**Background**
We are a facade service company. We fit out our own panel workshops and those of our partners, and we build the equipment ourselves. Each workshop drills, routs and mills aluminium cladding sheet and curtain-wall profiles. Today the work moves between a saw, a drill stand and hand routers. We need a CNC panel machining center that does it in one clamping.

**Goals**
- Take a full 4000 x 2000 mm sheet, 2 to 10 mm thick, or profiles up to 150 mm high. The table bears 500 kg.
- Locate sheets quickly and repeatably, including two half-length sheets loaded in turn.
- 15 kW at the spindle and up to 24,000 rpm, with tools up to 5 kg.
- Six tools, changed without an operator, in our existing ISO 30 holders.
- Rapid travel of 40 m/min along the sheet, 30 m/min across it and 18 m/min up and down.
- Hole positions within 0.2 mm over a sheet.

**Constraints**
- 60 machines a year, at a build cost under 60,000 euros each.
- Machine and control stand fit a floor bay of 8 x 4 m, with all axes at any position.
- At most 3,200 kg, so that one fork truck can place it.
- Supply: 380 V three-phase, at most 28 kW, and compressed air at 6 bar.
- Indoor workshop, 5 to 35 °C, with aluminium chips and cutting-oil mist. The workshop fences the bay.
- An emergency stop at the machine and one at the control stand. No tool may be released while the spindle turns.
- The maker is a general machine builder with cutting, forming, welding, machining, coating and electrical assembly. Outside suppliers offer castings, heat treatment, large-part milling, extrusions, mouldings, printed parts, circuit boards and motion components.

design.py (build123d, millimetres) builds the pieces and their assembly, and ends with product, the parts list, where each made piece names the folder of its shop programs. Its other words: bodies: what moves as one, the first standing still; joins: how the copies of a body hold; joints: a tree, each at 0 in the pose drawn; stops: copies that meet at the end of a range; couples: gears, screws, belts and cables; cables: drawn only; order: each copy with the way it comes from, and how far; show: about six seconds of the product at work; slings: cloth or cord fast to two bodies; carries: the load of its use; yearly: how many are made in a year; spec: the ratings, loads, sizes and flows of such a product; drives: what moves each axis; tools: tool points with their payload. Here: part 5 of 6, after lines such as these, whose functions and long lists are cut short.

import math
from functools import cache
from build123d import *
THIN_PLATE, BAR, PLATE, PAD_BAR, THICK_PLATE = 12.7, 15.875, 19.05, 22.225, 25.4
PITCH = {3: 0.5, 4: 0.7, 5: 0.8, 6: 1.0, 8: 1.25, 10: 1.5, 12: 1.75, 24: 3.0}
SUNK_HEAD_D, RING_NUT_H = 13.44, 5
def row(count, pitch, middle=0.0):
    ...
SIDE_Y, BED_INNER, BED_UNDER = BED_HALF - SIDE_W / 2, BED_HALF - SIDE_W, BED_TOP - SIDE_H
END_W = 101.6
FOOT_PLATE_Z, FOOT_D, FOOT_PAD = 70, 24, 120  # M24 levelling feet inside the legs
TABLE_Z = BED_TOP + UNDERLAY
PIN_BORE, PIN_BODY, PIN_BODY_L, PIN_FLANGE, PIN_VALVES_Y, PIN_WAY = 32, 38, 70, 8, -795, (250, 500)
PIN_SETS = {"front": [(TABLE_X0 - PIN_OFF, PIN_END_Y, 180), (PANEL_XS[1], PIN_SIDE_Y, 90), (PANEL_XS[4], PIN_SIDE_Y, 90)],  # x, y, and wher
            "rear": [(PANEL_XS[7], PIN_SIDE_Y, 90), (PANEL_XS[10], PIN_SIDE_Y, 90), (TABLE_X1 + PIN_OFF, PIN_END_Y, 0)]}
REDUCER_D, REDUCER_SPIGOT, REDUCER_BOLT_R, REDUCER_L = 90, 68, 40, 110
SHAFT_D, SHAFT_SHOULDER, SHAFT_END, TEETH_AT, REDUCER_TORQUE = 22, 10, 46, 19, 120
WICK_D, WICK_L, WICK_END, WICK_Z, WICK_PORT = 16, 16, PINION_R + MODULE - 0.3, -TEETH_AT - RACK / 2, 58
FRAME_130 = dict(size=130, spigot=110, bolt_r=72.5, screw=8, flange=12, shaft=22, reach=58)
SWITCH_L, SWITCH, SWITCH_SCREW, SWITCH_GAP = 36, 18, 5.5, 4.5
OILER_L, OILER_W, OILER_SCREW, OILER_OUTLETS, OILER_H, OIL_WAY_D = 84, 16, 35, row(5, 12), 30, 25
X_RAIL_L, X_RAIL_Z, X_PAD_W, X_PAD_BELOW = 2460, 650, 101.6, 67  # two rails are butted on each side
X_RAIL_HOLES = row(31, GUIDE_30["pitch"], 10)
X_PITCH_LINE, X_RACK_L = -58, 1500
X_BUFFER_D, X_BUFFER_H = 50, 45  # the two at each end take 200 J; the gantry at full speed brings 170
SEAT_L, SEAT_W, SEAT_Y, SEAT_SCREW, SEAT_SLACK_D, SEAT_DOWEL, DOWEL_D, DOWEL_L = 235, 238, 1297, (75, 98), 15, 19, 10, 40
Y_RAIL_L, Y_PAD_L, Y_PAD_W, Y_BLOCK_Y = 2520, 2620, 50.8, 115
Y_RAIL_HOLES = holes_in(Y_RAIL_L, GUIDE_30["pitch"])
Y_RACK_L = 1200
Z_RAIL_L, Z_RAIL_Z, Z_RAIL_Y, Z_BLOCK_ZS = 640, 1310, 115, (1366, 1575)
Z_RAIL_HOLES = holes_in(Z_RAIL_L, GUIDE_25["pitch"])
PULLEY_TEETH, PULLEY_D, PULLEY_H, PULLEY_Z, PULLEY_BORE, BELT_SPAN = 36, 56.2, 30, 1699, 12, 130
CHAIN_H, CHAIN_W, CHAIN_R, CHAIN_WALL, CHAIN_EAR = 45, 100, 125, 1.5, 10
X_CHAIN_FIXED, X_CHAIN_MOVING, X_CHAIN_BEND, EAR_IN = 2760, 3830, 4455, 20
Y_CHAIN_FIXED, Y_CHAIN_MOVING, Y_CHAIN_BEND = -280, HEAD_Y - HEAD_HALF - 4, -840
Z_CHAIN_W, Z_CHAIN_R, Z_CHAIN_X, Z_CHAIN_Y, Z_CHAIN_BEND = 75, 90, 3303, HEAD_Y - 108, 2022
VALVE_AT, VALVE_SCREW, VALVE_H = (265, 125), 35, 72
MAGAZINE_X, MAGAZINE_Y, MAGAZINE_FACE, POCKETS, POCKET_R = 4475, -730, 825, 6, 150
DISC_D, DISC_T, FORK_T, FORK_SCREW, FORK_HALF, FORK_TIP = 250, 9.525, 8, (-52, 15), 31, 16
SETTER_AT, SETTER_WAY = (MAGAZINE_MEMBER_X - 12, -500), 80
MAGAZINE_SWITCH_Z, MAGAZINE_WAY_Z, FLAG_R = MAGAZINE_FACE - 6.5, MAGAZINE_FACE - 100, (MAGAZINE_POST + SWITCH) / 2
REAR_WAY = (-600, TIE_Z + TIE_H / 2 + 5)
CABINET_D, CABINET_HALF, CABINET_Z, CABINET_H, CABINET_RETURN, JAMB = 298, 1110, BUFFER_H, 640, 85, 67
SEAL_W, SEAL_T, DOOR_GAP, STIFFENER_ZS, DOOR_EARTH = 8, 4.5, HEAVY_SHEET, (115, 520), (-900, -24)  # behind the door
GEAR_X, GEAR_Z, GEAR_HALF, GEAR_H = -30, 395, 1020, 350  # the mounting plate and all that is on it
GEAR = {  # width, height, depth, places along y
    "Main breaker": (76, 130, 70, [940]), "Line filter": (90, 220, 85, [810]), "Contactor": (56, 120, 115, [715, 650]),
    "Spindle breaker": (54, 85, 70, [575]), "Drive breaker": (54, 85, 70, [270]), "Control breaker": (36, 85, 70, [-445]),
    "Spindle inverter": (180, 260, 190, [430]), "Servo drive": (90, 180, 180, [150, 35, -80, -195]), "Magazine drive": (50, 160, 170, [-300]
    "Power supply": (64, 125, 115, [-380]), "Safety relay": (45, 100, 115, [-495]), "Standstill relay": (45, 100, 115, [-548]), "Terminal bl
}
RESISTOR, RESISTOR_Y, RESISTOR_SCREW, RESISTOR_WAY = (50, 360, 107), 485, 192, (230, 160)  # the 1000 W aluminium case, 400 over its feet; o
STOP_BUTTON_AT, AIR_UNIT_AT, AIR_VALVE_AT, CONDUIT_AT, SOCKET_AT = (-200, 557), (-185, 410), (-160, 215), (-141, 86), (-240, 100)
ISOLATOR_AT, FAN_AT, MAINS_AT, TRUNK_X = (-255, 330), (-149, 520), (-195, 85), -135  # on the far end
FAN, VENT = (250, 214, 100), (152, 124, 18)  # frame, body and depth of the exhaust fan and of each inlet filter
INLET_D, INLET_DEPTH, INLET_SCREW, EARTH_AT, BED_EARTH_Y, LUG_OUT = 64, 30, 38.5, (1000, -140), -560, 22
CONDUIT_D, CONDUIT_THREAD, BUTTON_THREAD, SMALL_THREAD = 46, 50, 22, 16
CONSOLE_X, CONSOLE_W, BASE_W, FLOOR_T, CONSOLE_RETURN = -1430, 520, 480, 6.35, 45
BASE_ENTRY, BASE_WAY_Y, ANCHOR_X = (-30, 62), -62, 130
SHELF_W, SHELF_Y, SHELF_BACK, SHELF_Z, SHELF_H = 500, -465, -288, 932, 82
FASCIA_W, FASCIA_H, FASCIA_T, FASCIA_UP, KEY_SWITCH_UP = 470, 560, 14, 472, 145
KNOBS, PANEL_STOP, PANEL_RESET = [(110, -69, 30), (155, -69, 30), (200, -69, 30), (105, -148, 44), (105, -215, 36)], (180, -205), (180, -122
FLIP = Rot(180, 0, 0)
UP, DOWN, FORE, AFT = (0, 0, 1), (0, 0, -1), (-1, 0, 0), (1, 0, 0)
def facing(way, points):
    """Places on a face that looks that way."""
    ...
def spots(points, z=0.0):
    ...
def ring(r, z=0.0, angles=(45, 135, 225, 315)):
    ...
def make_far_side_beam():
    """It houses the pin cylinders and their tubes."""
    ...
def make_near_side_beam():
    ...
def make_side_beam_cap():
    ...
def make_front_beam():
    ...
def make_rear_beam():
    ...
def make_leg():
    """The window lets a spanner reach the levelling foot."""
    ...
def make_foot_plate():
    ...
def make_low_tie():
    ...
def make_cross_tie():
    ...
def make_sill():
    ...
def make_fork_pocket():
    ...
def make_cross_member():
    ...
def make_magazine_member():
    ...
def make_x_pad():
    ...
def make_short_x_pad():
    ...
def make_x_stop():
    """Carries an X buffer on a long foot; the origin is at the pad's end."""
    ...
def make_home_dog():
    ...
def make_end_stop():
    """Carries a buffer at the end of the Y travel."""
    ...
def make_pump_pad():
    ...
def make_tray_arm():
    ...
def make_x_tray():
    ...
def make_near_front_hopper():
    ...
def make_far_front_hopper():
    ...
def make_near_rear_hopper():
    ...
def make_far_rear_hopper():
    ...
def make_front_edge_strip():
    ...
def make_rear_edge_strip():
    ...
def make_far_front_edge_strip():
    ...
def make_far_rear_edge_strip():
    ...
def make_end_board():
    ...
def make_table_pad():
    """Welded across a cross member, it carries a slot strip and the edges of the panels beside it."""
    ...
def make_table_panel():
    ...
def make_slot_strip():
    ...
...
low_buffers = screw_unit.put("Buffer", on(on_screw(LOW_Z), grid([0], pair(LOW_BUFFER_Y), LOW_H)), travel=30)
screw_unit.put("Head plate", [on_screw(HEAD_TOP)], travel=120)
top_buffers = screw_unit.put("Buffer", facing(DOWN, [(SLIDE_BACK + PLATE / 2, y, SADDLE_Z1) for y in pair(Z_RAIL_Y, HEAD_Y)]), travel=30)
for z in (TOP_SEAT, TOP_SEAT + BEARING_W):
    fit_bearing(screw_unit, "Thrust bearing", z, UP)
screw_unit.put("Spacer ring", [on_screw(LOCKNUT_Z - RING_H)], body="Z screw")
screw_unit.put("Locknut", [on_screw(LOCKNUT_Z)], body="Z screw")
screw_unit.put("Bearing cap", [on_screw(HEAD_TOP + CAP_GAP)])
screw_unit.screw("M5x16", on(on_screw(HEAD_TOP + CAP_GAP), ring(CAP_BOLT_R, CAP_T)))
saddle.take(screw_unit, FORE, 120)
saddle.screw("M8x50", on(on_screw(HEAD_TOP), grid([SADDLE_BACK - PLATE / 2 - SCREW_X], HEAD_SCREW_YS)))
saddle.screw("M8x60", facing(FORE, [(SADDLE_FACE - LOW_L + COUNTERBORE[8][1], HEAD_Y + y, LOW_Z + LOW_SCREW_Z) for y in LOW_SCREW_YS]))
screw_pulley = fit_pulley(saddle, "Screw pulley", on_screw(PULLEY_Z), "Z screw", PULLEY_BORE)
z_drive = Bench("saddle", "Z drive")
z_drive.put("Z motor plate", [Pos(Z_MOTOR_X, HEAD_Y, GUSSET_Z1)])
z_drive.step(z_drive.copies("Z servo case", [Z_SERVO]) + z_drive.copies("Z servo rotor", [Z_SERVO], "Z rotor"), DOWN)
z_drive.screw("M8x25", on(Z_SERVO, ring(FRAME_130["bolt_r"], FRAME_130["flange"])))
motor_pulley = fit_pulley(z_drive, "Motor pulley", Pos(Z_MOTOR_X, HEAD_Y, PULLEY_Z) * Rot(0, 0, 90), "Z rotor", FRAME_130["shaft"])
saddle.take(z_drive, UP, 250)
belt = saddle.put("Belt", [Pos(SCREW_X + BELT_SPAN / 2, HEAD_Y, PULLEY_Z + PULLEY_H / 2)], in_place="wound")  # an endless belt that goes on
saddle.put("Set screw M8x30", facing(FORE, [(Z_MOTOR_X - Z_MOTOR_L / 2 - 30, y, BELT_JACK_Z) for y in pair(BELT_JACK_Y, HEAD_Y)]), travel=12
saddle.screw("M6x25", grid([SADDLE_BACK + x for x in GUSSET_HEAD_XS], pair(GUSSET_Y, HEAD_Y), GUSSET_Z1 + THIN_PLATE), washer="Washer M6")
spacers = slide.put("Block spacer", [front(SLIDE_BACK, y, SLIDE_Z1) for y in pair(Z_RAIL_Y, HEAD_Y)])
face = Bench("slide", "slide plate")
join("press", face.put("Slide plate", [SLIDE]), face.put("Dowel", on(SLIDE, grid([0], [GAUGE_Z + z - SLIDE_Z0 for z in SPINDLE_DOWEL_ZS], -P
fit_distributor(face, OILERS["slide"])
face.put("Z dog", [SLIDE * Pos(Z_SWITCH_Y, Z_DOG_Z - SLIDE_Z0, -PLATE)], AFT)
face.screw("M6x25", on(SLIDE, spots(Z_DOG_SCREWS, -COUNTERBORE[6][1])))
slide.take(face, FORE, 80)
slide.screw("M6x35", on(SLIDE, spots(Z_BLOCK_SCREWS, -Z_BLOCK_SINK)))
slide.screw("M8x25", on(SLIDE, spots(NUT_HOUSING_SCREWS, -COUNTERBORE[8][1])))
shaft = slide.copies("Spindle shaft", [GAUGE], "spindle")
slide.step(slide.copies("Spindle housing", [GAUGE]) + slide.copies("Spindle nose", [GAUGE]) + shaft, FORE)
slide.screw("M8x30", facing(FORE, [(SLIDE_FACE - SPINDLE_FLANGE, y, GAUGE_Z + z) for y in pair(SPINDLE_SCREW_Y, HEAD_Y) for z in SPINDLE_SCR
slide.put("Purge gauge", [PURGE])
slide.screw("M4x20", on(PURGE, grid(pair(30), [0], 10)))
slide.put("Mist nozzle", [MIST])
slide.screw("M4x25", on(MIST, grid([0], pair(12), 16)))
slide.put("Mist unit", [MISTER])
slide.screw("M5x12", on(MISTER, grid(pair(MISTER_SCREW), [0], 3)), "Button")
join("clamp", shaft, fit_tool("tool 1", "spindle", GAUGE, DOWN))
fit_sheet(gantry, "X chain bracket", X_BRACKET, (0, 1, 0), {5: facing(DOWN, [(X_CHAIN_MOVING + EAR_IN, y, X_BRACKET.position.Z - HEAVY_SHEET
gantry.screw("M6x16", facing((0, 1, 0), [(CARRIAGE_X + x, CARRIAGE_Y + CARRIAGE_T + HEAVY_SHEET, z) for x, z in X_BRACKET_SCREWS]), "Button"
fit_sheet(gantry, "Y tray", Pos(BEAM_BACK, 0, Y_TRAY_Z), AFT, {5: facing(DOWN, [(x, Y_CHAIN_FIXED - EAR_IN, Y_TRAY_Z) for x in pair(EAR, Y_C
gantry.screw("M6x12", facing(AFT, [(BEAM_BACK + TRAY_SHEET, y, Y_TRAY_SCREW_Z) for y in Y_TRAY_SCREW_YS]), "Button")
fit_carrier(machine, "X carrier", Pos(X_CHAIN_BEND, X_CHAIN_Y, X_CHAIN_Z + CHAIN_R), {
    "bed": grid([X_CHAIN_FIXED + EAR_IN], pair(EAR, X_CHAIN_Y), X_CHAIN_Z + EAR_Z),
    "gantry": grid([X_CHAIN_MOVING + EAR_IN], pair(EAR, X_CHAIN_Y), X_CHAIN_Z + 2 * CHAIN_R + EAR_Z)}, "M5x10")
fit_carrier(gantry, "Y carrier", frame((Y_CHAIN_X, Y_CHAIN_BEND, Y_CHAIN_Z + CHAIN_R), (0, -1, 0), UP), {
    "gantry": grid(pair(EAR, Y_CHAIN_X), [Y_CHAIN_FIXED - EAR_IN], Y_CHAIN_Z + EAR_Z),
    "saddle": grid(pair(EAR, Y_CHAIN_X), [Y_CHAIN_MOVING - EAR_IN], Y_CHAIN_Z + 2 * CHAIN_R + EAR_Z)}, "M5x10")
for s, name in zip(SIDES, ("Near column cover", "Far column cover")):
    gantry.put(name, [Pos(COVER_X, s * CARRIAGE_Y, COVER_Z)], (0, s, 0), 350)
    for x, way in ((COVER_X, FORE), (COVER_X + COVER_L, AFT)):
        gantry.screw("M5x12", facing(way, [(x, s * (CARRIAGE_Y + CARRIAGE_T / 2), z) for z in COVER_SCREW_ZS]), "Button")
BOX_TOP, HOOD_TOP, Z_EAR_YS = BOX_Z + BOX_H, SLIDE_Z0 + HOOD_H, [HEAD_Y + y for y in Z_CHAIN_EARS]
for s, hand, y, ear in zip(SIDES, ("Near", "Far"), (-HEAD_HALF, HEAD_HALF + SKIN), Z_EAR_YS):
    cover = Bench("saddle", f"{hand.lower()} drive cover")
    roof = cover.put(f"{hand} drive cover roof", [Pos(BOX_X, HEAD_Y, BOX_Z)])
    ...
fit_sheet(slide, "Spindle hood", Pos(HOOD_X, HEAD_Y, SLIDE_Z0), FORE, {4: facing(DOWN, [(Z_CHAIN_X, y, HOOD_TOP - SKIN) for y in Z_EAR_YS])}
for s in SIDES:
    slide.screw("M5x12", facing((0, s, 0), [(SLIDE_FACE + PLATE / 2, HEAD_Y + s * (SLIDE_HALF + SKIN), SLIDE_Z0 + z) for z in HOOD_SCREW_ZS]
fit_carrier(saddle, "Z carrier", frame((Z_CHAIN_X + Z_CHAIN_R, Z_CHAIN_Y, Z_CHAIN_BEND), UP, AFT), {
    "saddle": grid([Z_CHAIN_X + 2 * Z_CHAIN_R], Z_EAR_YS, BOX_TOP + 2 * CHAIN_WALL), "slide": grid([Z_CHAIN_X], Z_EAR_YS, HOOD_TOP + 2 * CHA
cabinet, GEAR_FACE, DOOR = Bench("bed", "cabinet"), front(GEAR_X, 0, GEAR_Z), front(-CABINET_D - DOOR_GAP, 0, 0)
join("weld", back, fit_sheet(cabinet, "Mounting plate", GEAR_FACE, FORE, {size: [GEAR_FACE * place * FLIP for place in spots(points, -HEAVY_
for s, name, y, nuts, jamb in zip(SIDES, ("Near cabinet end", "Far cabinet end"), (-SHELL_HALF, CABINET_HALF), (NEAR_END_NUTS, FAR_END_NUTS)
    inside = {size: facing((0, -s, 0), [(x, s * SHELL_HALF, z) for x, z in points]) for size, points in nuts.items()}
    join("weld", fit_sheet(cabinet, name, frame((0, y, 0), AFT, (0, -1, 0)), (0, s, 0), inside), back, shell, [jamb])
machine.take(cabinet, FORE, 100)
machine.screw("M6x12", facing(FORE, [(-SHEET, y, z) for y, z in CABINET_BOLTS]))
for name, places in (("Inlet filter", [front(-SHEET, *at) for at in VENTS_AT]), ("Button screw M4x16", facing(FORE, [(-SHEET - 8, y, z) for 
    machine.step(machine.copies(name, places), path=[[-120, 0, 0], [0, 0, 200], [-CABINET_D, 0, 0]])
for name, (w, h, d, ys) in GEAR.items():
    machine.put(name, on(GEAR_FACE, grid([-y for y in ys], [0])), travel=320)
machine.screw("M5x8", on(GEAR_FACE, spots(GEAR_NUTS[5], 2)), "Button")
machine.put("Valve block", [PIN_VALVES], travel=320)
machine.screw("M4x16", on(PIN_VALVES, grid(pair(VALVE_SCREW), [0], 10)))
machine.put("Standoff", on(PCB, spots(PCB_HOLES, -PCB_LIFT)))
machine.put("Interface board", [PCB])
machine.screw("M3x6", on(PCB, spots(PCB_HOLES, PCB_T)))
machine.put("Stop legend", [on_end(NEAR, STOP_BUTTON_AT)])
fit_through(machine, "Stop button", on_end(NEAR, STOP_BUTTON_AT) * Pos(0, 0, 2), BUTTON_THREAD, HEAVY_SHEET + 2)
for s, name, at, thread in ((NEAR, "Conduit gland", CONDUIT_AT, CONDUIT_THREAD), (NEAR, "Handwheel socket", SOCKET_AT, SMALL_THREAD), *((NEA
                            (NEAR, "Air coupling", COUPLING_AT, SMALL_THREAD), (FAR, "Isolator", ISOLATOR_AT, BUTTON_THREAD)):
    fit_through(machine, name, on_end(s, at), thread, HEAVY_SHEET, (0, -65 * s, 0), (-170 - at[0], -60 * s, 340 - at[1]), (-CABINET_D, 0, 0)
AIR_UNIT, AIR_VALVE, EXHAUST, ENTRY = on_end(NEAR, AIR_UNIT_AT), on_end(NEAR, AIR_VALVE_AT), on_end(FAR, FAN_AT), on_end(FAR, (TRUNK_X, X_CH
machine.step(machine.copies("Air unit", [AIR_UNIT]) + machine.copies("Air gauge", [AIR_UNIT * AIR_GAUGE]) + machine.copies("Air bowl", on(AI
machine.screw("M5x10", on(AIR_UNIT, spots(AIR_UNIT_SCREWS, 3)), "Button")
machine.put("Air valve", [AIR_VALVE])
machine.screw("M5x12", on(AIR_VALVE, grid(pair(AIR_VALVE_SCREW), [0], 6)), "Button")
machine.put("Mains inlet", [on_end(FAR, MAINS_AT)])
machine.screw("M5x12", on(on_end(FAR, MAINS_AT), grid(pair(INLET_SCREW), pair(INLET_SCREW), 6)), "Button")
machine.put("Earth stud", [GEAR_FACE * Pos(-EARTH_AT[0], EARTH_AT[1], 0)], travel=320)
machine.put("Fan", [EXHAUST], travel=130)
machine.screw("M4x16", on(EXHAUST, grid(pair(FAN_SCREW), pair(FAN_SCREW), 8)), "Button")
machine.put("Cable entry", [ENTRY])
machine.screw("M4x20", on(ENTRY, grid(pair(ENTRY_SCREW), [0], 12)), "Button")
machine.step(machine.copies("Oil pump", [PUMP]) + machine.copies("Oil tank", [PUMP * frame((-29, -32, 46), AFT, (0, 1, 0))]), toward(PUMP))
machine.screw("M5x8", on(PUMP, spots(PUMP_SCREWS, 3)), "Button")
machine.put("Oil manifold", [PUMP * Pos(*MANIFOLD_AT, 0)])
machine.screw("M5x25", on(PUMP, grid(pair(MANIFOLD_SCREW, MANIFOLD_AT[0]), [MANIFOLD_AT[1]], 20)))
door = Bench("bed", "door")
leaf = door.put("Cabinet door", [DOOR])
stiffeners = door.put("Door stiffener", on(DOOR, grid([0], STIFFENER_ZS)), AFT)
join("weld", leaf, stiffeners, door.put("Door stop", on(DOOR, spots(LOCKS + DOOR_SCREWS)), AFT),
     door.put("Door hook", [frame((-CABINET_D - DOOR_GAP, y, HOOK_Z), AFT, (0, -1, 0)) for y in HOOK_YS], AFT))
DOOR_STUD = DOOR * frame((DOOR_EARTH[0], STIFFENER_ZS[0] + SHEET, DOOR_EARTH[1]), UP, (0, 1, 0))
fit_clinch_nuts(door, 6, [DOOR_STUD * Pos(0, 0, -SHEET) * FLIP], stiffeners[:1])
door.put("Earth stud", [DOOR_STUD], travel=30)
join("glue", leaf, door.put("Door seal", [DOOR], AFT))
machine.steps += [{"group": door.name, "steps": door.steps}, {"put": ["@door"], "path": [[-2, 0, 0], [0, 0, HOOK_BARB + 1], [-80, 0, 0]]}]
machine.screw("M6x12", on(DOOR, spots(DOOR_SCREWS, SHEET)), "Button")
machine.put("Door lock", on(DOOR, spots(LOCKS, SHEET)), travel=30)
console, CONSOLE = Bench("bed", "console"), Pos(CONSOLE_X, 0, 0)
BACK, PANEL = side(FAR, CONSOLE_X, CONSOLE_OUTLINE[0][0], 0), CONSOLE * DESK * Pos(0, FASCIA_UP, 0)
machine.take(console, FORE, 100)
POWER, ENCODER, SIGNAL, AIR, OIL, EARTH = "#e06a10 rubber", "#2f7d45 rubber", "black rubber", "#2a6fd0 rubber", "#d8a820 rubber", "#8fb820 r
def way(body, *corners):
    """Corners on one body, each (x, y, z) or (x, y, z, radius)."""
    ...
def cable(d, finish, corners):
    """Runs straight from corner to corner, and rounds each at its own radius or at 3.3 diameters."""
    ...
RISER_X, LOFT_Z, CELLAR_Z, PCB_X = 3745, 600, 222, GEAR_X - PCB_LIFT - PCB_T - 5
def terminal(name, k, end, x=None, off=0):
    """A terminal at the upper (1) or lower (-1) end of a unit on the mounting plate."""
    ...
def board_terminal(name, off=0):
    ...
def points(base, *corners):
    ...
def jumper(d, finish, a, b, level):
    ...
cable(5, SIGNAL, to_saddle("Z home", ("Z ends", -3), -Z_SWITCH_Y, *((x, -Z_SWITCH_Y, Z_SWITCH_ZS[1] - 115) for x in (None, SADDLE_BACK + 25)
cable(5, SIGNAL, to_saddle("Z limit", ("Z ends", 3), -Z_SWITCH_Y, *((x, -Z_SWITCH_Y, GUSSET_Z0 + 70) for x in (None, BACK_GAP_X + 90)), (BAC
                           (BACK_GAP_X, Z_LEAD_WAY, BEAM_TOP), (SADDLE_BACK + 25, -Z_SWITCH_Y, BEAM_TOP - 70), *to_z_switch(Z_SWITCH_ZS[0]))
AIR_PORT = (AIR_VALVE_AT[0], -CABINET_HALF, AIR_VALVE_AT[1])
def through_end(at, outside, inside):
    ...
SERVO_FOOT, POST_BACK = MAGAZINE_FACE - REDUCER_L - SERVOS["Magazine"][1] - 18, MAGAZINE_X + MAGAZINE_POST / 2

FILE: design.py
for u, (d, finish, start, corners) in zip(row(4, 9, REAR_WAY[0]), (
        (8, POWER, terminal("Magazine drive", 0, -1, off=-10), [(MAGAZINE_X, MAGAZINE_Y - 11, SERVO_FOOT - 120), (MAGAZINE_X, MAGAZINE_Y - 11, SERVO_FOOT)]),
        (7, ENCODER, terminal("Magazine drive", 0, -1, off=10), [(MAGAZINE_X, MAGAZINE_Y + 11, SERVO_FOOT - 120), (MAGAZINE_X, MAGAZINE_Y + 11, SERVO_FOOT)]),
        (5, SIGNAL, board_terminal("magazine home"), [(x, MAGAZINE_Y, z) for x, z in (
            (POST_BACK - 13, SERVO_FOOT - 120), (POST_BACK - 13, MAGAZINE_WAY_Z - 12), (POST_BACK + 9, MAGAZINE_WAY_Z + 12), (POST_BACK + 9, MAGAZINE_SWITCH_Z - SWITCH_L / 2))]),
        (5, SIGNAL, board_terminal("tool setter"), [(SETTER_AT[0] + x, SETTER_AT[1], z) for x, z in ((SETTER_WAY, SERVO_FOOT - 120), (SETTER_WAY, DECK_TOP + 40), (19, DECK_TOP + 40))]))):
    cable(d, finish, way("bed", start, (*start[:2], CELLAR_Z + 30), (-100, u, REAR_WAY[1]), (corners[0][0], u, REAR_WAY[1]), *corners))

# Locating pins: one valve and one tube to each set
PIN_PORT_X, PIN_PORT_Z = GEAR_X - VALVE_H, TABLE_Z - PIN_BODY_L
cable(8, AIR, way("bed", *through_end((AIR_PORT[0] - 10, AIR_PORT[2] - 8), 0, 60), (GEAR_X - 20, PIN_VALVES_Y, CELLAR_Z + 30), (GEAR_X - 20, PIN_VALVES_Y, GEAR_Z - 27.5)))
jumper(5, SIGNAL, board_terminal("pins"), (GEAR_X - 40, PIN_VALVES_Y, GEAR_Z + 27.5), LOFT_Z - 120)

for k, pins in enumerate(PIN_SETS.values()):
    z, lane, rise = GEAR_Z - 19 * k, REAR_WAY[0] + 4 - 8 * k, PIN_WAY[0] - 3.5 + 7 * k
    up_to = lambda x, y: [(x, y, PIN_PORT_Z - 45), (x, y, PIN_PORT_Z)]
    cable(6, AIR, way("bed", (PIN_PORT_X, PIN_VALVES_Y, z), (PIN_PORT_X - 60 + 10 * k, PIN_VALVES_Y, z), (PIN_PORT_X - 60 + 10 * k, lane, REAR_WAY[1] + 12), (rise, lane, REAR_WAY[1] + 12),
                      (rise, lane, PIN_WAY[1]), (rise, SIDE_Y, PIN_WAY[1]), *up_to(pins[0][0] - 8, pins[0][1])))
    for (xa, ya, _), (xb, yb, _) in zip(pins, pins[1:]):
        cable(6, AIR, way("bed", *up_to(xa + 8, ya)[::-1], *up_to(xb - 8, yb)))

# Mains, from the inlet through isolator, breaker, filter and both contactors to the drives; as far as the inverter each phase is a single core of 16 mm2
BUS = [("Magazine drive", 0), *(("Servo drive", k) for k in (3, 2, 1, 0)), ("Spindle inverter", 0)]
ISOLATOR_Y, LOOP_Y = CABINET_HALF - 50, CABINET_HALF - 130
LUG = (GEAR_X - 7.5, EARTH_AT[0], GEAR_Z + EARTH_AT[1])
cable(22, SIGNAL, way("bed", (MAINS_AT[0], CABINET_HALF - INLET_DEPTH, MAINS_AT[1]), (MAINS_AT[0], LOOP_Y, MAINS_AT[1]), (ISOLATOR_AT[0], LOOP_Y, ISOLATOR_AT[1]), (ISOLATOR_AT[0], ISOLATOR_Y, ISOLATOR_AT[1])))
for phase in (-1, 0, 1):
    pole = lambda name, k, end: terminal(name, k, end, GEAR_X - GEAR[name][2] / 3 + 10 * phase, 15 * phase)
    x, y, z, first = ISOLATOR_AT[0], ISOLATOR_Y + 20 + 10 * phase, ISOLATOR_AT[1] + 52 + 10 * phase, pole("Main breaker", 0, 1)
    cable(8, SIGNAL, way("bed", (x, y, ISOLATOR_AT[1] + BUTTON_THREAD / 2), (x, y, z), (x + 60, first[1], z), (x + 60, first[1], LOFT_Z - 90), (*first[:2], LOFT_Z - 90), first))
    for a, b, level in ((("Main breaker", 0, -1), ("Line filter", 0, -1), CELLAR_Z + 20), (("Line filter", 0, 1), ("Contactor", 0, 1), LOFT_Z - 50), (("Contactor", 0, -1), ("Contactor", 1, -1), CELLAR_Z + 70),
                        (("Contactor", 1, 1), ("Spindle breaker", 0, 1), LOFT_Z - 105), (("Spindle breaker", 0, -1), ("Spindle inverter", 0, -1), CELLAR_Z + 10)):
        jumper(8, SIGNAL, pole(*a), pole(*b), level)
for d, a, b, level in (
        (10, ("Contactor", 1, 1, -95), ("Drive breaker", 0, 1), LOFT_Z - 25), (10, ("Drive breaker", 0, -1), ("Servo drive", 0, -1, None, 30), CELLAR_Z + 20),
        *((10, ("Servo drive", k, 1, None, -20), ("Servo drive", k + 1, 1, None, 20), LOFT_Z - 50) for k in range(3)),
        (8, ("Servo drive", 3, 1, None, -20), ("Magazine drive", 0, 1), LOFT_Z - 50), (7, ("Line filter", 0, 1, None, 30), ("Control breaker", 0, 1), LOFT_Z + 36),
        (7, ("Control breaker", 0, -1), ("Power supply", 0, -1, None, 15), CELLAR_Z + 30),
        *((5, (*a, 1, -130, 10), (*b, 1, -130, -10), LOFT_Z - 40) for a, b in zip(BUS, BUS[1:])),
        (6, ("Power supply", 0, -1, None, -15), ("Terminal block", 0, -1, None, 60), CELLAR_Z + 50), (5, ("Terminal block", 0, 1, None, 45), ("Safety relay", 0, 1), LOFT_Z - 60),
        # Stop circuit: coils and feedback contacts of the contactors, quick stop and safe torque off from drive to drive, the Z brake, and the standstill relay on the inverter's output
        *((5, ("Safety relay", 0, 1, -110 - 10 * k, 10), ("Contactor", k, 1, -110 - 10 * k), LOFT_Z + 45) for k in range(2)),
        *((6, (*a, 1, -80, 14), (*b, 1, -80, -14), LOFT_Z - 48) for a, b in zip([("Safety relay", 0), *BUS], BUS)),
        (5, ("Safety relay", 0, 1, -90), ("Servo drive", 3, 1, -105), LOFT_Z - 30), (5, ("Safety relay", 0, -1, -70), ("Standstill relay", 0, -1, -70), CELLAR_Z + 90),
        (6, ("Spindle inverter", 0, -1, -195, -40), ("Standstill relay", 0, -1), CELLAR_Z - 5)):
    jumper(d, SIGNAL, terminal(*a), terminal(*b), level)
RESISTOR_FEED, RESISTOR_LUG = terminal("Spindle inverter", 0, -1, -84, -70), points(BRAKE_RESISTOR, (0, RESISTOR[1] / 2, RESISTOR[2] / 2))[0]
cable(8, SIGNAL, way("bed", RESISTOR_FEED, (*RESISTOR_FEED[:2], RESISTOR_WAY[1]), (RESISTOR_FEED[0], *RESISTOR_WAY), (RESISTOR_LUG[0], *RESISTOR_WAY), (RESISTOR_LUG[0], RESISTOR_WAY[0], RESISTOR_LUG[2]), RESISTOR_LUG))
jumper(6, SIGNAL, terminal("Terminal block", 0, 1, None, 60), board_terminal("supply"), LOFT_Z - 100)
jumper(5, SIGNAL, board_terminal("brake"), terminal("Safety relay", 0, 1, -55, -12), LOFT_Z - 110)
jumper(5, SIGNAL, board_terminal("safety", -3), terminal("Safety relay", 0, 1, -65, -12), LOFT_Z - 90)
jumper(5, SIGNAL, board_terminal("safety", 3), terminal("Standstill relay", 0, 1, -75), LOFT_Z - 120)
FAN_LUG, FAN_BAR = points(EXHAUST, (6 - FAN[1] / 2, FAN[1] / 2 - 12, -FAN[2]))[0], terminal("Terminal block", 0, 1, None, 30)
cable(5, SIGNAL, way("bed", FAN_LUG, (FAN_LUG[0], FAN_BAR[1], FAN_LUG[2]), (FAN_LUG[0], *FAN_BAR[1:])))
cable(9, EARTH, way("bed", (MAINS_AT[0] + 22, CABINET_HALF - INLET_DEPTH, MAINS_AT[1]), (MAINS_AT[0] + 22, LUG[1], MAINS_AT[1]), (*LUG[:2], MAINS_AT[1]), (*LUG[:2], LUG[2] - LUG_OUT)))
jumper(6, EARTH, (*LUG[:2], LUG[2] + LUG_OUT), terminal("Terminal block", 0, 1, LUG[0]), LOFT_Z - 15)
jumper(8, EARTH, (*LUG[:2], LUG[2] + LUG_OUT), terminal("Line filter", 0, 1, GEAR_X - 20, -32), LOFT_Z - 30)
jumper(8, EARTH, terminal("Line filter", 0, 1, GEAR_X - 55, -32), terminal("Spindle inverter", 0, 1, GEAR_X - 55, 60), LOFT_Z - 15)
for k, name in enumerate([("Power supply", 0), *BUS[:-1]]):
    jumper(6, EARTH, terminal("Terminal block", 0, 1, GEAR_X - 28, -12 * (k + 1)), terminal(*name, 1, GEAR_X - 62), LOFT_Z - 5 + 7 * k)
DOOR_LUG = tuple((DOOR_STUD * Pos(0, 0, 7.5)).position - Vector(0, LUG_OUT, 0))
cable(5, EARTH, way("bed", (*LUG[:2], LUG[2] - LUG_OUT), (*LUG[:2], 60), (-120, 560, 60), (-220, 560, DOOR_LUG[2]), (DOOR_LUG[0], DOOR_LUG[1] - 80, DOOR_LUG[2]), DOOR_LUG))  # long enough to set the door aside
jumper(6, SIGNAL, board_terminal("commands"), (PCB_X - 35, board_terminal("controller")[1], LOFT_Z - 100), LOFT_Z - 70)
BAR_END, BED_LUG = terminal("Terminal block", 0, -1, off=30), (END_W / 2, BED_EARTH_Y - LUG_OUT, BED_UNDER - 7.5)
cable(5, EARTH, way("bed", BAR_END, (*BAR_END[:2], CELLAR_Z + 40), *((x, REAR_WAY[0], REAR_WAY[1] - 10) for x in (-120, 25)), (25, REAR_WAY[0] - 40, BED_UNDER - 60), (BED_LUG[0], BED_LUG[1] - 60, BED_LUG[2]), BED_LUG))
cable(5, SIGNAL, way("bed", *through_end(STOP_BUTTON_AT, -53, 120), (*terminal("Safety relay", 0, 1, -100, -12)[:2], STOP_BUTTON_AT[1]), terminal("Safety relay", 0, 1, -100, -12)))
cable(5, SIGNAL, way("bed", *through_end((AIR_PORT[0] + 10, AIR_PORT[2] + 10), 0, 60), (*board_terminal("air")[:2], CELLAR_Z + 20), board_terminal("air")))

# The conduit to the console, and what it carries: 24 V, the drives' bus, the board's signals, the stop button's two channels with the reset, and the handwheel's lead
CONDUIT_END = CONSOLE_X + BASE_W / 2
cable(CONDUIT_D, "#26272a rubber", way("bed", (CONDUIT_END + 40, *BASE_ENTRY), (-1040, BASE_ENTRY[0], 52, 300), (-385, -425, 23, 140), (-680, -1160, 23, 420), (-520, -1420, 30, 200),
                                      (CONDUIT_AT[0], -1330, CONDUIT_AT[1], 150), (CONDUIT_AT[0], -CABINET_HALF - 40, CONDUIT_AT[1])))
for u, (d, end, spot) in zip(row(4, 9), ((7, terminal("Terminal block", 0, -1), (-120, -150, -70)), (7, terminal("Magazine drive", 0, -1, -110), (-60, -150, -70)),
                                         (8, board_terminal("controller"), (0, -150, -70)), (5, terminal("Safety relay", 0, -1), (*PANEL_STOP, FASCIA_T - 55)))):
    rise = [(*end[:2], CELLAR_Z + 60)] if end[2] < GEAR_Z else [(PCB_X - 70, end[1], CELLAR_Z + 60), (PCB_X - 70, end[1], LOFT_Z - 100), (*end[:2], LOFT_Z - 100)]
    cable(d, SIGNAL, way("bed", *through_end((CONDUIT_AT[0] + u, CONDUIT_AT[1]), 40, 120), *rise, end))
    plug, behind = (tuple((PANEL * Pos(*spot[:2], z)).position) for z in (spot[2], -120))
    cable(d, SIGNAL, way("bed", (CONDUIT_END + 40, BASE_ENTRY[0] + u, BASE_ENTRY[1]), *((CONSOLE_X + 3 * u, BASE_ENTRY[0] + u - 20, z) for z in (BASE_ENTRY[1], SHELF_Z - 200)), behind, plug))
cable(4, SIGNAL, way("bed", *points(PANEL, *((PANEL_STOP[0], PANEL_STOP[1] + 6, z) for z in (FASCIA_T - 55, -90)), *((*PANEL_RESET, z) for z in (-90, FASCIA_T - 30)))))
SOCKET_END, WHEEL_PLUG = through_end(SOCKET_AT, -14, 60), points(PANEL, (60, -150, -120), (60, -150, -70))
cable(5, SIGNAL, way("bed", *SOCKET_END, *through_end((CONDUIT_AT[0], CONDUIT_AT[1] + 10), 40, 60)[::-1]))
cable(5, SIGNAL, way("bed", (CONDUIT_END + 40, BASE_ENTRY[0], BASE_ENTRY[1] + 10), *((CONSOLE_X + 70, BASE_ENTRY[0] - 20, z) for z in (BASE_ENTRY[1] + 10, SHELF_Z - 200)), *WHEEL_PLUG))
cable(4, SIGNAL, way("bed", *(tuple((CONSOLE * DESK * Pos(0, up, z)).position) for up, z in ((KEY_SWITCH_UP, -14), (KEY_SWITCH_UP, -45), (FASCIA_UP - FASCIA_H / 2 + 30, -45)))))


if __name__ == "__main__":
    assembly = Compound(children=[
        *[at * make_far_side_beam() for at in AT["Far side beam"]],  # Far side beam
        *[at * make_front_beam() for at in AT["Front beam"]],  # Front beam
        *[at * make_rear_beam() for at in AT["Rear beam"]],  # Rear beam
        *[at * make_cross_member() for at in AT["Cross member"]],  # Cross member
        *[at * make_magazine_member() for at in AT["Magazine member"]],  # Magazine member
        *[at * make_near_side_beam() for at in AT["Near side beam"]],  # Near side beam
        *[at * make_side_beam_cap() for at in AT["Side beam cap"]],  # Side beam cap
        *[at * make_leg() for at in AT["Leg"]],  # Leg
        *[at * make_sill() for at in AT["Sill"]],  # Sill
        *[at * make_low_tie() for at in AT["Low tie"]],  # Low tie
        *[at * make_x_pad() for at in AT["X pad"]],  # X pad
        *[at * make_short_x_pad() for at in AT["Short X pad"]],  # Short X pad
        *[at * make_home_dog() for at in AT["Home dog"]],  # Home dog
        *[at * make_foot_plate() for at in AT["Foot plate"]],  # Foot plate
        *[at * make_cross_tie() for at in AT["Cross tie"]],  # Cross tie
        *[at * make_fork_pocket() for at in AT["Fork pocket"]],  # Fork pocket
        *[at * make_tray_arm() for at in AT["Tray arm"]],  # Tray arm
        *[at * make_pump_pad() for at in AT["Pump pad"]],  # Pump pad
        *[at * make_magazine_post() for at in AT["Magazine post"]],  # Magazine post
        *[at * make_magazine_plate() for at in AT["Magazine plate"]],  # Magazine plate
        *[at * make_levelling_foot() for at in AT["Levelling foot"]],  # Levelling foot
        *[at * make_earth_stud() for at in AT["Earth stud"]],  # Earth stud
        *[at * make_grommet() for at in AT["Grommet"]],  # Grommet
        *[at * make_pin_cylinder() for at in AT["Pin cylinder"]],  # Pin cylinder
        *[at * make_locating_pin() for at in AT["Locating pin"]],  # Locating pin
        *[at * make_near_front_hopper() for at in AT["Near front hopper"]],  # Near front hopper
        *[at * make_far_front_hopper() for at in AT["Far front hopper"]],  # Far front hopper
        *[at * make_drain_plug() for at in AT["Drain plug"]],  # Drain plug
        *[at * make_near_rear_hopper() for at in AT["Near rear hopper"]],  # Near rear hopper
        *[at * make_far_rear_hopper() for at in AT["Far rear hopper"]],  # Far rear hopper
        *[at * make_x_tray() for at in AT["X tray"]],  # X tray
        *[at * make_front_edge_strip() for at in AT["Front edge strip"]],  # Front edge strip
        *[at * make_rear_edge_strip() for at in AT["Rear edge strip"]],  # Rear edge strip
        *[at * make_far_front_edge_strip() for at in AT["Far front edge strip"]],  # Far front edge strip
        *[at * make_far_rear_edge_strip() for at in AT["Far rear edge strip"]],  # Far rear edge strip
        *[at * make_end_board() for at in AT["End board"]],  # End board
        *[at * make_table_pad() for at in AT["Table pad"]],  # Table pad
        *[at * make_slot_strip() for at in AT["Slot strip"]],  # Slot strip
        *[at * make_table_panel() for at in AT["Table panel"]],  # Table panel
        *[at * make_t_nut() for at in AT["T-nut"]],  # T-nut

        *[at * make_table_clamp() for at in AT["Table clamp"]],  # Table clamp
        *[at * make_rear_deck() for at in AT["Rear deck"]],  # Rear deck
        *[at * make_panel_fitting(SMALL_THREAD, 26, 22, 8) for at in AT["Bulkhead"]],  # Bulkhead
        *[at * make_tool_setter() for at in AT["Tool setter"]],  # Tool setter
        *[at * make_reducer_output() for at in AT["Magazine reducer output"]],  # Magazine reducer output
        *[at * make_reducer_input(60) for at in AT["Magazine reducer input"]],  # Magazine reducer input
        *[at * make_reducer_case(60) for at in AT["Magazine reducer case"]],  # Magazine reducer case
        *[at * make_servo_case("Magazine") for at in AT["Magazine servo case"]],  # Magazine servo case
        *[at * make_servo_rotor("Magazine") for at in AT["Magazine servo rotor"]],  # Magazine servo rotor
        *[at * make_proximity_switch() for at in AT["Magazine switch"]],  # Magazine switch
        *[at * make_magazine_disc() for at in AT["Magazine disc"]],  # Magazine disc
        *[at * make_tool_fork() for at in AT["Tool fork"]],  # Tool fork
        *[at * make_magazine_hub() for at in AT["Magazine hub"]],  # Magazine hub
        *[at * make_magazine_cap() for at in AT["Magazine cap"]],  # Magazine cap
        *[at * make_end_washer() for at in AT["End washer"]],  # End washer
        *[at * make_tool_holder() for at in AT["Tool holder"]],  # Tool holder
        *[at * make_cutter() for at in AT["Cutter"]],  # Cutter
        *[at * make_rail(30, X_RAIL_L, *X_RAIL_HOLES) for at in AT["X rail"]],  # X rail
        *[at * make_rack(X_RACK_L) for at in AT["X rack"]],  # X rack
        *[at * make_guide_block(30) for at in AT["Guide block 30"]],  # Guide block 30
        *[at * make_x_stop() for at in AT["X stop"]],  # X stop
        *[at * make_x_buffer() for at in AT["X buffer"]],  # X buffer
        *[at * make_end_stop() for at in AT["End stop"]],  # End stop
        *[at * make_buffer() for at in AT["Buffer"]],  # Buffer
        *[at * make_carriage_plate() for at in AT["Carriage plate"]],  # Carriage plate
        *[at * make_column_post() for at in AT["Column post"]],  # Column post
        *[at * make_column_cap() for at in AT["Column cap"]],  # Column cap
        *[at * make_proximity_switch() for at in AT["Home switch"]],  # Home switch
        *[at * make_oil_distributor() for at in AT["Oil distributor"]],  # Oil distributor
        *[at * make_reducer_output() for at in AT["Axis reducer output"]],  # Axis reducer output
        *[at * make_reducer_input(130) for at in AT["Axis reducer input"]],  # Axis reducer input
        *[at * make_reducer_case(130) for at in AT["Axis reducer case"]],  # Axis reducer case
        *[at * make_servo_case("X") for at in AT["X servo case"]],  # X servo case
        *[at * make_servo_rotor("X") for at in AT["X servo rotor"]],  # X servo rotor
        *[at * make_drive_plate() for at in AT["Drive plate"]],  # Drive plate
        *[at * make_pinion() for at in AT["Pinion"]],  # Pinion
        *[at * make_pinion_guard() for at in AT["Pinion guard"]],  # Pinion guard
        *[at * make_felt_wick() for at in AT["Felt wick"]],  # Felt wick
        *[at * make_jack_bar() for at in AT["Jack bar"]],  # Jack bar
        *[at * make_gantry_beam() for at in AT["Gantry beam"]],  # Gantry beam
        *[at * make_diaphragm() for at in AT["Diaphragm"]],  # Diaphragm
        *[at * make_beam_foot() for at in AT["Beam foot"]],  # Beam foot
        *[at * make_beam_cap() for at in AT["Beam cap"]],  # Beam cap
        *[at * make_y_rail_pad() for at in AT["Y rail pad"]],  # Y rail pad
        *[at * make_y_rack_pad() for at in AT["Y rack pad"]],  # Y rack pad
        *[at * make_rail(30, Y_RAIL_L, *Y_RAIL_HOLES) for at in AT["Y rail"]],  # Y rail
        *[at * make_rack(Y_RACK_L) for at in AT["Y rack"]],  # Y rack
        *[at * make_top_plate() for at in AT["Top plate"]],  # Top plate
        *[at * make_gusset() for at in AT["Gusset"]],  # Gusset
        *[at * make_y_chain_bracket() for at in AT["Y chain bracket"]],  # Y chain bracket
        *[at * make_valve_block() for at in AT["Valve block"]],  # Valve block
        *[at * make_servo_case("Y") for at in AT["Y servo case"]],  # Y servo case
        *[at * make_servo_rotor("Y") for at in AT["Y servo rotor"]],  # Y servo rotor
        *[at * make_saddle_plate() for at in AT["Saddle plate"]],  # Saddle plate
        *[at * make_rail(25, Z_RAIL_L, *Z_RAIL_HOLES) for at in AT["Z rail"]],  # Z rail
        *[at * make_guide_block(25) for at in AT["Guide block 25"]],  # Guide block 25
        *[at * make_ball_screw() for at in AT["Ball screw"]],  # Ball screw
        *[at * make_ball_nut() for at in AT["Ball nut"]],  # Ball nut
        *[at * make_nut_housing() for at in AT["Nut housing"]],  # Nut housing
        *[at * make_inner_ring() for at in AT["Low bearing inner ring"]],  # Low bearing inner ring
        *[at * make_outer_ring() for at in AT["Low bearing outer ring"]],  # Low bearing outer ring
        *[at * make_low_bearing_block() for at in AT["Low bearing block"]],  # Low bearing block
        *[at * make_head_plate() for at in AT["Head plate"]],  # Head plate
        *[at * make_inner_ring() for at in AT["Thrust bearing inner ring"]],  # Thrust bearing inner ring
        *[at * make_outer_ring() for at in AT["Thrust bearing outer ring"]],  # Thrust bearing outer ring
        *[at * make_spacer_ring() for at in AT["Spacer ring"]],  # Spacer ring
        *[at * make_locknut() for at in AT["Locknut"]],  # Locknut
        *[at * make_bearing_cap() for at in AT["Bearing cap"]],  # Bearing cap
        *[at * make_pulley(PULLEY_BORE) for at in AT["Screw pulley"]],  # Screw pulley
        *[at * make_z_motor_plate() for at in AT["Z motor plate"]],  # Z motor plate
        *[at * make_servo_case("Z") for at in AT["Z servo case"]],  # Z servo case
        *[at * make_servo_rotor("Z") for at in AT["Z servo rotor"]],  # Z servo rotor
        *[at * make_pulley(FRAME_130["shaft"]) for at in AT["Motor pulley"]],  # Motor pulley
        *[at * make_belt() for at in AT["Belt"]],  # Belt
        *[at * make_block_spacer() for at in AT["Block spacer"]],  # Block spacer
        *[at * make_slide_plate() for at in AT["Slide plate"]],  # Slide plate
        *[at * make_z_dog() for at in AT["Z dog"]],  # Z dog
        *[at * make_spindle_shaft() for at in AT["Spindle shaft"]],  # Spindle shaft
        *[at * make_spindle_housing() for at in AT["Spindle housing"]],  # Spindle housing
        *[at * make_spindle_nose() for at in AT["Spindle nose"]],  # Spindle nose
        *[at * make_purge_gauge() for at in AT["Purge gauge"]],  # Purge gauge
        *[at * make_mist_nozzle() for at in AT["Mist nozzle"]],  # Mist nozzle
        *[at * make_mist_unit() for at in AT["Mist unit"]],  # Mist unit
        *[at * make_x_chain_bracket() for at in AT["X chain bracket"]],  # X chain bracket
        *[at * make_y_tray() for at in AT["Y tray"]],  # Y tray
        *[at * make_carrier(CHAIN_W, CHAIN_R, X_CHAIN_BEND - X_CHAIN_FIXED, X_CHAIN_BEND - X_CHAIN_MOVING) for at in AT["X carrier"]],  # X carrier
        *[at * make_carrier(CHAIN_W, CHAIN_R, Y_CHAIN_FIXED - Y_CHAIN_BEND, Y_CHAIN_MOVING - Y_CHAIN_BEND) for at in AT["Y carrier"]],  # Y carrier
        *[at * make_near_column_cover() for at in AT["Near column cover"]],  # Near column cover
        *[at * make_far_column_cover() for at in AT["Far column cover"]],  # Far column cover
        *[at * make_near_drive_cover_roof() for at in AT["Near drive cover roof"]],  # Near drive cover roof
        *[at * make_near_drive_cover_side() for at in AT["Near drive cover side"]],  # Near drive cover side
        *[at * make_far_drive_cover_roof() for at in AT["Far drive cover roof"]],  # Far drive cover roof
        *[at * make_far_drive_cover_side() for at in AT["Far drive cover side"]],  # Far drive cover side
        *[at * make_spindle_hood() for at in AT["Spindle hood"]],  # Spindle hood
        *[at * make_carrier(Z_CHAIN_W, Z_CHAIN_R, Z_CHAIN_BEND - HOOD_TOP, Z_CHAIN_BEND - BOX_TOP, True) for at in AT["Z carrier"]],  # Z carrier
        *[at * make_cabinet_back() for at in AT["Cabinet back"]],  # Cabinet back
        *[at * make_mounting_plate() for at in AT["Mounting plate"]],  # Mounting plate
        *[at * make_panel_fitting(CONDUIT_THREAD, 62, 40, CONDUIT_D - 4) for at in AT["Conduit gland"]],  # Conduit gland
        *[at * make_cabinet_floor() for at in AT["Cabinet floor"]],  # Cabinet floor
        *[at * make_cabinet_top() for at in AT["Cabinet top"]],  # Cabinet top
        *[at * make_door_jamb() for at in AT["Door jamb"]],  # Door jamb
        *[at * make_near_cabinet_end() for at in AT["Near cabinet end"]],  # Near cabinet end
        *[at * make_far_cabinet_end() for at in AT["Far cabinet end"]],  # Far cabinet end
        *[at * make_gear("Main breaker") for at in AT["Main breaker"]],  # Main breaker
        *[at * make_gear("Line filter") for at in AT["Line filter"]],  # Line filter
        *[at * make_gear("Contactor") for at in AT["Contactor"]],  # Contactor
        *[at * make_gear("Spindle breaker") for at in AT["Spindle breaker"]],  # Spindle breaker
        *[at * make_gear("Drive breaker") for at in AT["Drive breaker"]],  # Drive breaker
        *[at * make_gear("Control breaker") for at in AT["Control breaker"]],  # Control breaker
        *[at * make_gear("Spindle inverter") for at in AT["Spindle inverter"]],  # Spindle inverter
        *[at * make_braking_resistor() for at in AT["Braking resistor"]],  # Braking resistor
        *[at * make_gear("Servo drive") for at in AT["Servo drive"]],  # Servo drive
        *[at * make_gear("Magazine drive") for at in AT["Magazine drive"]],  # Magazine drive
        *[at * make_gear("Power supply") for at in AT["Power supply"]],  # Power supply
        *[at * make_gear("Safety relay") for at in AT["Safety relay"]],  # Safety relay
        *[at * make_gear("Standstill relay") for at in AT["Standstill relay"]],  # Standstill relay
        *[at * make_gear("Terminal block") for at in AT["Terminal block"]],  # Terminal block
        *[at * make_standoff() for at in AT["Standoff"]],  # Standoff
        *[at * make_interface_board() for at in AT["Interface board"]],  # Interface board
        *[at * make_stop_legend() for at in AT["Stop legend"]],  # Stop legend
        *[at * make_stop_button() for at in AT["Stop button"]],  # Stop button
        *[at * make_panel_fitting(SMALL_THREAD, 30, 14) for at in AT["Handwheel socket"]],  # Handwheel socket
        *[at * make_panel_fitting(SMALL_THREAD, 26, 22, 6) for at in AT["Air coupling"]],  # Air coupling
        *[at * make_isolator() for at in AT["Isolator"]],  # Isolator
        *[at * make_air_unit() for at in AT["Air unit"]],  # Air unit
        *[at * make_air_gauge() for at in AT["Air gauge"]],  # Air gauge
        *[at * make_air_bowl() for at in AT["Air bowl"]],  # Air bowl
        *[at * make_air_valve() for at in AT["Air valve"]],  # Air valve
        *[at * make_mains_inlet() for at in AT["Mains inlet"]],  # Mains inlet
        *[at * make_fan() for at in AT["Fan"]],  # Fan
        *[at * make_inlet_filter() for at in AT["Inlet filter"]],  # Inlet filter
        *[at * make_cable_entry() for at in AT["Cable entry"]],  # Cable entry
        *[at * make_oil_pump() for at in AT["Oil pump"]],  # Oil pump
        *[at * make_oil_tank() for at in AT["Oil tank"]],  # Oil tank
        *[at * make_oil_manifold() for at in AT["Oil manifold"]],  # Oil manifold
        *[at * make_cabinet_door() for at in AT["Cabinet door"]],  # Cabinet door
        *[at * make_door_stiffener() for at in AT["Door stiffener"]],  # Door stiffener
        *[at * make_door_stop() for at in AT["Door stop"]],  # Door stop
        *[at * make_door_hook() for at in AT["Door hook"]],  # Door hook
        *[at * make_door_seal() for at in AT["Door seal"]],  # Door seal
        *[at * make_door_lock() for at in AT["Door lock"]],  # Door lock
        *[at * make_base_floor() for at in AT["Base floor"]],  # Base floor
        *[at * make_left_base_side() for at in AT["Left base side"]],  # Left base side
        *[at * make_right_base_side() for at in AT["Right base side"]],  # Right base side

        *[at * make_base_front() for at in AT["Base front"]],  # Base front
        *[at * make_base_rear() for at in AT["Base rear"]],  # Base rear
        *[at * make_console_front() for at in AT["Console front"]],  # Console front
        *[at * make_console_side() for at in AT["Console side"]],  # Console side
        *[at * make_console_shelf() for at in AT["Console shelf"]],  # Console shelf
        *[at * make_controller() for at in AT["Controller"]],  # Controller
        *[at * make_screen() for at in AT["Screen"]],  # Screen
        *[at * make_knob(30) for at in AT["Knob 30"]],  # Knob 30
        *[at * make_knob(44) for at in AT["Knob 44"]],  # Knob 44
        *[at * make_knob(36) for at in AT["Knob 36"]],  # Knob 36
        *[at * make_keys() for at in AT["Keys"]],  # Keys
        *[at * make_panel_fitting(SMALL_THREAD, 26, 16) for at in AT["Key switch"]],  # Key switch
        *[at * make_panel_fitting(BUTTON_THREAD, 30, 14, behind=30) for at in AT["Reset button"]],  # Reset button
        *[at * make_console_back() for at in AT["Console back"]],  # Console back
        *[at * make_keyboard() for at in AT["Keyboard"]],  # Keyboard
        *[at * make_mouse() for at in AT["Mouse"]],  # Mouse
        *[at * make_button_screw(4, 8) for at in AT["Button screw M4x8"]],  # Button screw M4x8
        *[at * make_button_screw(4, 16) for at in AT["Button screw M4x16"]],  # Button screw M4x16
        *[at * make_button_screw(4, 20) for at in AT["Button screw M4x20"]],  # Button screw M4x20
        *[at * make_button_screw(5, 8) for at in AT["Button screw M5x8"]],  # Button screw M5x8
        *[at * make_button_screw(5, 10) for at in AT["Button screw M5x10"]],  # Button screw M5x10
        *[at * make_button_screw(5, 12) for at in AT["Button screw M5x12"]],  # Button screw M5x12
        *[at * make_button_screw(6, 12) for at in AT["Button screw M6x12"]],  # Button screw M6x12
        *[at * make_button_screw(6, 16) for at in AT["Button screw M6x16"]],  # Button screw M6x16
        *[at * make_button_screw(6, 25) for at in AT["Button screw M6x25"]],  # Button screw M6x25
        *[at * make_button_screw(8, 20) for at in AT["Button screw M8x20"]],  # Button screw M8x20
        *[at * make_cap_screw(3, 6) for at in AT["Cap screw M3x6"]],  # Cap screw M3x6
        *[at * make_cap_screw(3, 25) for at in AT["Cap screw M3x25"]],  # Cap screw M3x25
        *[at * make_cap_screw(4, 16) for at in AT["Cap screw M4x16"]],  # Cap screw M4x16
        *[at * make_cap_screw(4, 20) for at in AT["Cap screw M4x20"]],  # Cap screw M4x20
        *[at * make_cap_screw(4, 25) for at in AT["Cap screw M4x25"]],  # Cap screw M4x25
        *[at * make_cap_screw(5, 16) for at in AT["Cap screw M5x16"]],  # Cap screw M5x16
        *[at * make_cap_screw(5, 20) for at in AT["Cap screw M5x20"]],  # Cap screw M5x20
        *[at * make_cap_screw(5, 25) for at in AT["Cap screw M5x25"]],  # Cap screw M5x25
        *[at * make_cap_screw(6, 12) for at in AT["Cap screw M6x12"]],  # Cap screw M6x12
        *[at * make_cap_screw(6, 16) for at in AT["Cap screw M6x16"]],  # Cap screw M6x16
        *[at * make_cap_screw(6, 25) for at in AT["Cap screw M6x25"]],  # Cap screw M6x25
        *[at * make_cap_screw(6, 30) for at in AT["Cap screw M6x30"]],  # Cap screw M6x30
        *[at * make_cap_screw(6, 35) for at in AT["Cap screw M6x35"]],  # Cap screw M6x35
        *[at * make_cap_screw(8, 20) for at in AT["Cap screw M8x20"]],  # Cap screw M8x20
        *[at * make_cap_screw(8, 25) for at in AT["Cap screw M8x25"]],  # Cap screw M8x25
        *[at * make_cap_screw(8, 30) for at in AT["Cap screw M8x30"]],  # Cap screw M8x30
        *[at * make_cap_screw(8, 35) for at in AT["Cap screw M8x35"]],  # Cap screw M8x35
        *[at * make_cap_screw(8, 50) for at in AT["Cap screw M8x50"]],  # Cap screw M8x50
        *[at * make_cap_screw(8, 60) for at in AT["Cap screw M8x60"]],  # Cap screw M8x60
        *[at * make_cap_screw(8, 80) for at in AT["Cap screw M8x80"]],  # Cap screw M8x80
        *[at * make_cap_screw(12, 25) for at in AT["Cap screw M12x25"]],  # Cap screw M12x25
        *[at * make_cap_screw(12, 30) for at in AT["Cap screw M12x30"]],  # Cap screw M12x30
        *[at * make_cap_screw(12, 45) for at in AT["Cap screw M12x45"]],  # Cap screw M12x45
        *[at * make_clinch_nut(4) for at in AT["Clinch nut M4"]],  # Clinch nut M4
        *[at * make_clinch_nut(5) for at in AT["Clinch nut M5"]],  # Clinch nut M5
        *[at * make_clinch_nut(6) for at in AT["Clinch nut M6"]],  # Clinch nut M6
        *[at * make_dowel() for at in AT["Dowel"]],  # Dowel
        *[at * make_hex_screw(45) for at in AT["Hex screw M8x45"]],  # Hex screw M8x45
        *[at * make_washer("Lock washer") for at in AT["Lock washer"]],  # Lock washer
        *[at * make_hex_nut(5, 8, 4.7) for at in AT["Nut M5"]],  # Nut M5
        *[at * make_hex_nut(8, 13, 6.8) for at in AT["Nut M8"]],  # Nut M8
        *[at * make_hex_nut(FOOT_D, 36, 21.5) for at in AT["Nut M24"]],  # Nut M24
        *[at * make_hex_nut(16, 20, RING_NUT_H) for at in AT["Ring nut M16"]],  # Ring nut M16
        *[at * make_hex_nut(22, 27, RING_NUT_H) for at in AT["Ring nut M22"]],  # Ring nut M22
        *[at * make_hex_nut(50, 60, RING_NUT_H) for at in AT["Ring nut M50"]],  # Ring nut M50
        *[at * make_set_screw(5, 10) for at in AT["Set screw M5x10"]],  # Set screw M5x10
        *[at * make_set_screw(5, 16) for at in AT["Set screw M5x16"]],  # Set screw M5x16
        *[at * make_set_screw(8, 30) for at in AT["Set screw M8x30"]],  # Set screw M8x30
        *[at * make_set_screw(10, 20) for at in AT["Set screw M10x20"]],  # Set screw M10x20
        *[at * make_sunk_screw(25) for at in AT["Sunk screw M6x25"]],  # Sunk screw M6x25
        *[at * make_sunk_screw(40) for at in AT["Sunk screw M6x40"]],  # Sunk screw M6x40
        *[at * make_sunk_screw(60) for at in AT["Sunk screw M6x60"]],  # Sunk screw M6x60
        *[at * make_washer("Washer M5") for at in AT["Washer M5"]],  # Washer M5
        *[at * make_washer("Washer M6") for at in AT["Washer M6"]],  # Washer M6
        *[at * make_washer("Washer M8") for at in AT["Washer M8"]],  # Washer M8
        *[at * make_washer("Wide washer") for at in AT["Wide washer"]],  # Wide washer
    ])

# ================================================================ product
GREY, WHITE, ORANGE, BLACK, BROWN = "#d3d4cd paint", "#e6e6e1 paint", "#f0500f paint", "#17181a plastic", "#b56a38 plastic"
MADE = {
    ("mild steel S235", GREY): [
        "Far side beam", "Near side beam", "Side beam cap", "Front beam", "Rear beam", "Cross member", "Magazine member", "Leg", "Foot plate", "Low tie", "Cross tie", "Sill", "Fork pocket",
        "X pad", "Short X pad", "Home dog", "Tray arm", "Pump pad", "Magazine post", "Magazine plate", "Carriage plate", "Column post", "Column cap", "Gantry beam", "Diaphragm", "Beam cap", "Beam foot", "Y rail pad", "Y rack pad",
        "Table pad", "X stop", "End stop", "Y chain bracket", "Door hook"],
    ("steel DC01", GREY): [
        "Near front hopper", "Far front hopper", "Near rear hopper", "Far rear hopper", "X tray", "Y tray", "X chain bracket", "Near column cover", "Far column cover", "Near drive cover roof", "Far drive cover roof", "Near drive cover side", "Far drive cover side",
        "Cabinet back", "Cabinet floor", "Cabinet top", "Near cabinet end", "Far cabinet end", "Door jamb", "Mounting plate", "Cabinet door", "Door stiffener", "Door stop"],
    ("steel DC01", WHITE): ["Rear deck", "Console front", "Console side", "Console back", "Console shelf", "Base front", "Base rear", "Left base side", "Right base side"],
    ("mild steel S235", WHITE): ["Base floor"],
    ("steel DC01", ORANGE): ["Spindle hood"],
    ("mild steel S235", "blackened steel"): ["Table clamp", "Drive plate", "Jack bar", "End washer", "Z dog"],
    ("steel C45", "blackened steel"): ["Bearing cap", "Spacer ring", "Magazine hub"],
    ("aluminium 6063-T6", "#f0f0ea paint"): ["Table panel", "Slot strip"],
    ("aluminium 6061-T6", "aluminium"): ["Saddle plate", "Top plate", "Gusset", "Head plate", "Low bearing block", "Z motor plate", "Slide plate", "Block spacer", "Nut housing", "Magazine disc"],
    ("phenolic laminate", BROWN): ["Front edge strip", "Rear edge strip", "Far front edge strip", "Far rear edge strip", "End board"],
    ("aluminium 6061-T6", "#17181a paint"): ["Magazine cap"],
    ("acetal (POM)", BLACK): ["Tool fork"],
    ("PA12", BLACK): ["Pinion guard"],
    ("FR4", "#1c6b3a plastic"): ["Interface board"],
}
STANDARDS = {"Cap screw": "ISO4762", "Button screw": "ISO7380", "Sunk screw": "ISO10642", "Set screw": "ISO4026", "Hex screw": "ISO4017", "Clinch nut": "CLINCH", "Washer": "ISO7089"}


def thread(male, d, places, depth, pitch=None):
    """Threads that run from each place along its -z."""
    return [{"male": male, "d": d, "pitch": pitch or PITCH[d], "from": listed(place.position), "to": listed((place * Pos(0, 0, -depth)).position)} for place in places]


def unit(name, material, finish, grams, threads=(), **words):
    return {"bought": name, "material": material, "finish": finish, "grams": grams, **({"threads": threads} if threads else {}), **words}


def fitting(name, finish, grams, d, length=14):
    return unit(name, "PA6", finish, grams, thread(True, d, [Pos()], length, 1.5))


def guide_block(name, guide, grams):
    return unit(name, "bearing steel 100Cr6", "steel", grams, thread(False, guide["screw"], spots(block_holes(guide, [(0, 0)]), guide["block"][2]), guide["depth"]))


def reducer(kind, name, motor, grams):
    holes = thread(False, 6, [place * FLIP for place in ring(REDUCER_BOLT_R)], 16) + thread(False, motor["screw"], ring(motor["bolt_r"], REDUCER_L), 18)
    return {f"{kind} reducer case": unit(name, "aluminium 6061-T6", "aluminium", grams, holes), f"{kind} reducer input": unit(name, "alloy steel 42CrMo4", "steel", 500),
            f"{kind} reducer output": unit(name, "alloy steel 42CrMo4", "steel", 850, thread(False, 8, [Pos(0, 0, -SHAFT_END) * FLIP], 20))}


def servo(axis, name, case, rotor):
    return {f"{axis} servo case": unit(name, "aluminium 6061-T6", "#202226 paint", case), f"{axis} servo rotor": unit(name, "steel C45", "steel", rotor)}


TAPPED = {"Foot plate": thread(False, FOOT_D, [Pos(0, 0, PLATE)], PLATE), "Magazine disc": thread(False, 5, [Pos(FLAG_R, 0, DISC_T)], DISC_T)}
RACK_SET, SCREW_SET = "ground helical rack and pinion set, module 2, 30 teeth", "ball screw 25 x 10, C5, with flanged nut and machined ends"
SPINDLE_UNIT = "tool-changing spindle motor 380 V 15 kW 24000 rpm, ISO 30, with 24 V fan, thermistor and clamp sensors"
AIR_SET, PUMP_SET, CONTROL_SET = "air filter, regulator and fine filter G3/8, 10 bar", "oil pump 24 V 20 W with timer and tank", "CNC controller 24 V 60 W with axis scaling, screen, keypad and machine panel"
PIN_SET = "pop-up air cylinder 32 x 50 with hardened pin and return spring, 6 bar"
PULLEY_TAP = facing(AFT, [(PULLEY_D / 2, 0, PULLEY_H / 2)])
BOUGHT = {
    "Dowel": unit(f"pull dowel ISO 8735 {DOWEL_D} m6 x {DOWEL_L}", "bearing steel 100Cr6", "steel", 22),
    "Lock washer": unit("wedge-lock washer pair M8", "spring steel", "zinc steel", 1.5), "Wide washer": unit("wide washer ISO 7093 M12", "mild steel S235", "zinc steel", 22),
    "Drain plug": unit("rubber plug for a 30 hole", "rubber NBR", "black rubber", 14), "Door seal": unit(f"self-adhesive EPDM foam seal {SEAL_W} x {SEAL_T}", "foam", "black rubber", 30),
    "Nut M5": {"bought": "ISO4032 M5"}, "Nut M8": {"bought": "ISO4032 M8"},
    "Nut M24": unit("hexagon nut ISO 4032 M24", "mild steel S235", "zinc steel", 110, thread(False, FOOT_D, [Pos(0, 0, 21.5)], 21.5)),
    **{f"Ring nut M{d}": unit(f"lock nut M{d} x 1.5", "brass C360", "nickel", d // 2, thread(False, d, [Pos(0, 0, RING_NUT_H)], RING_NUT_H, 1.5)) for d in (SMALL_THREAD, BUTTON_THREAD, CONDUIT_THREAD)},
    "T-nut": unit("T-slot nut DIN 508 M12 x 14", "steel C45", "blackened steel", 35, thread(False, 12, [Pos(0, 0, 8)], 16)),
    "Levelling foot": unit("levelling foot M24, 120 pad, 30 kN", "mild steel S235", "blackened steel", 1600, thread(True, FOOT_D, [Pos(0, 0, 120)], 84)),
    "Buffer": unit("polyurethane buffer 25 x 20 with M6 stud", "TPU", "black rubber", 16, thread(True, 6, [Pos()], 10)),
    "X buffer": unit(f"cellular polyurethane crash buffer {X_BUFFER_D} x {X_BUFFER_H}, 100 J, with M10 stud", "TPU", "black rubber", 95, thread(True, 10, [Pos()], 20)),
    "Grommet": unit(f"rubber grommet for a {OIL_WAY_D} hole", "rubber NBR", "black rubber", 5), "Felt wick": unit(f"oiling felt {WICK_D} x {WICK_L}", "felt", "felt", 1),
    "Oil distributor": unit("oil distributor with five metering valves", "brass C360", "brass", 190),
    "Mist unit": unit("air-driven micro-lubrication pump with 0.3 l bottle", "aluminium 6061-T6", "aluminium", 650),
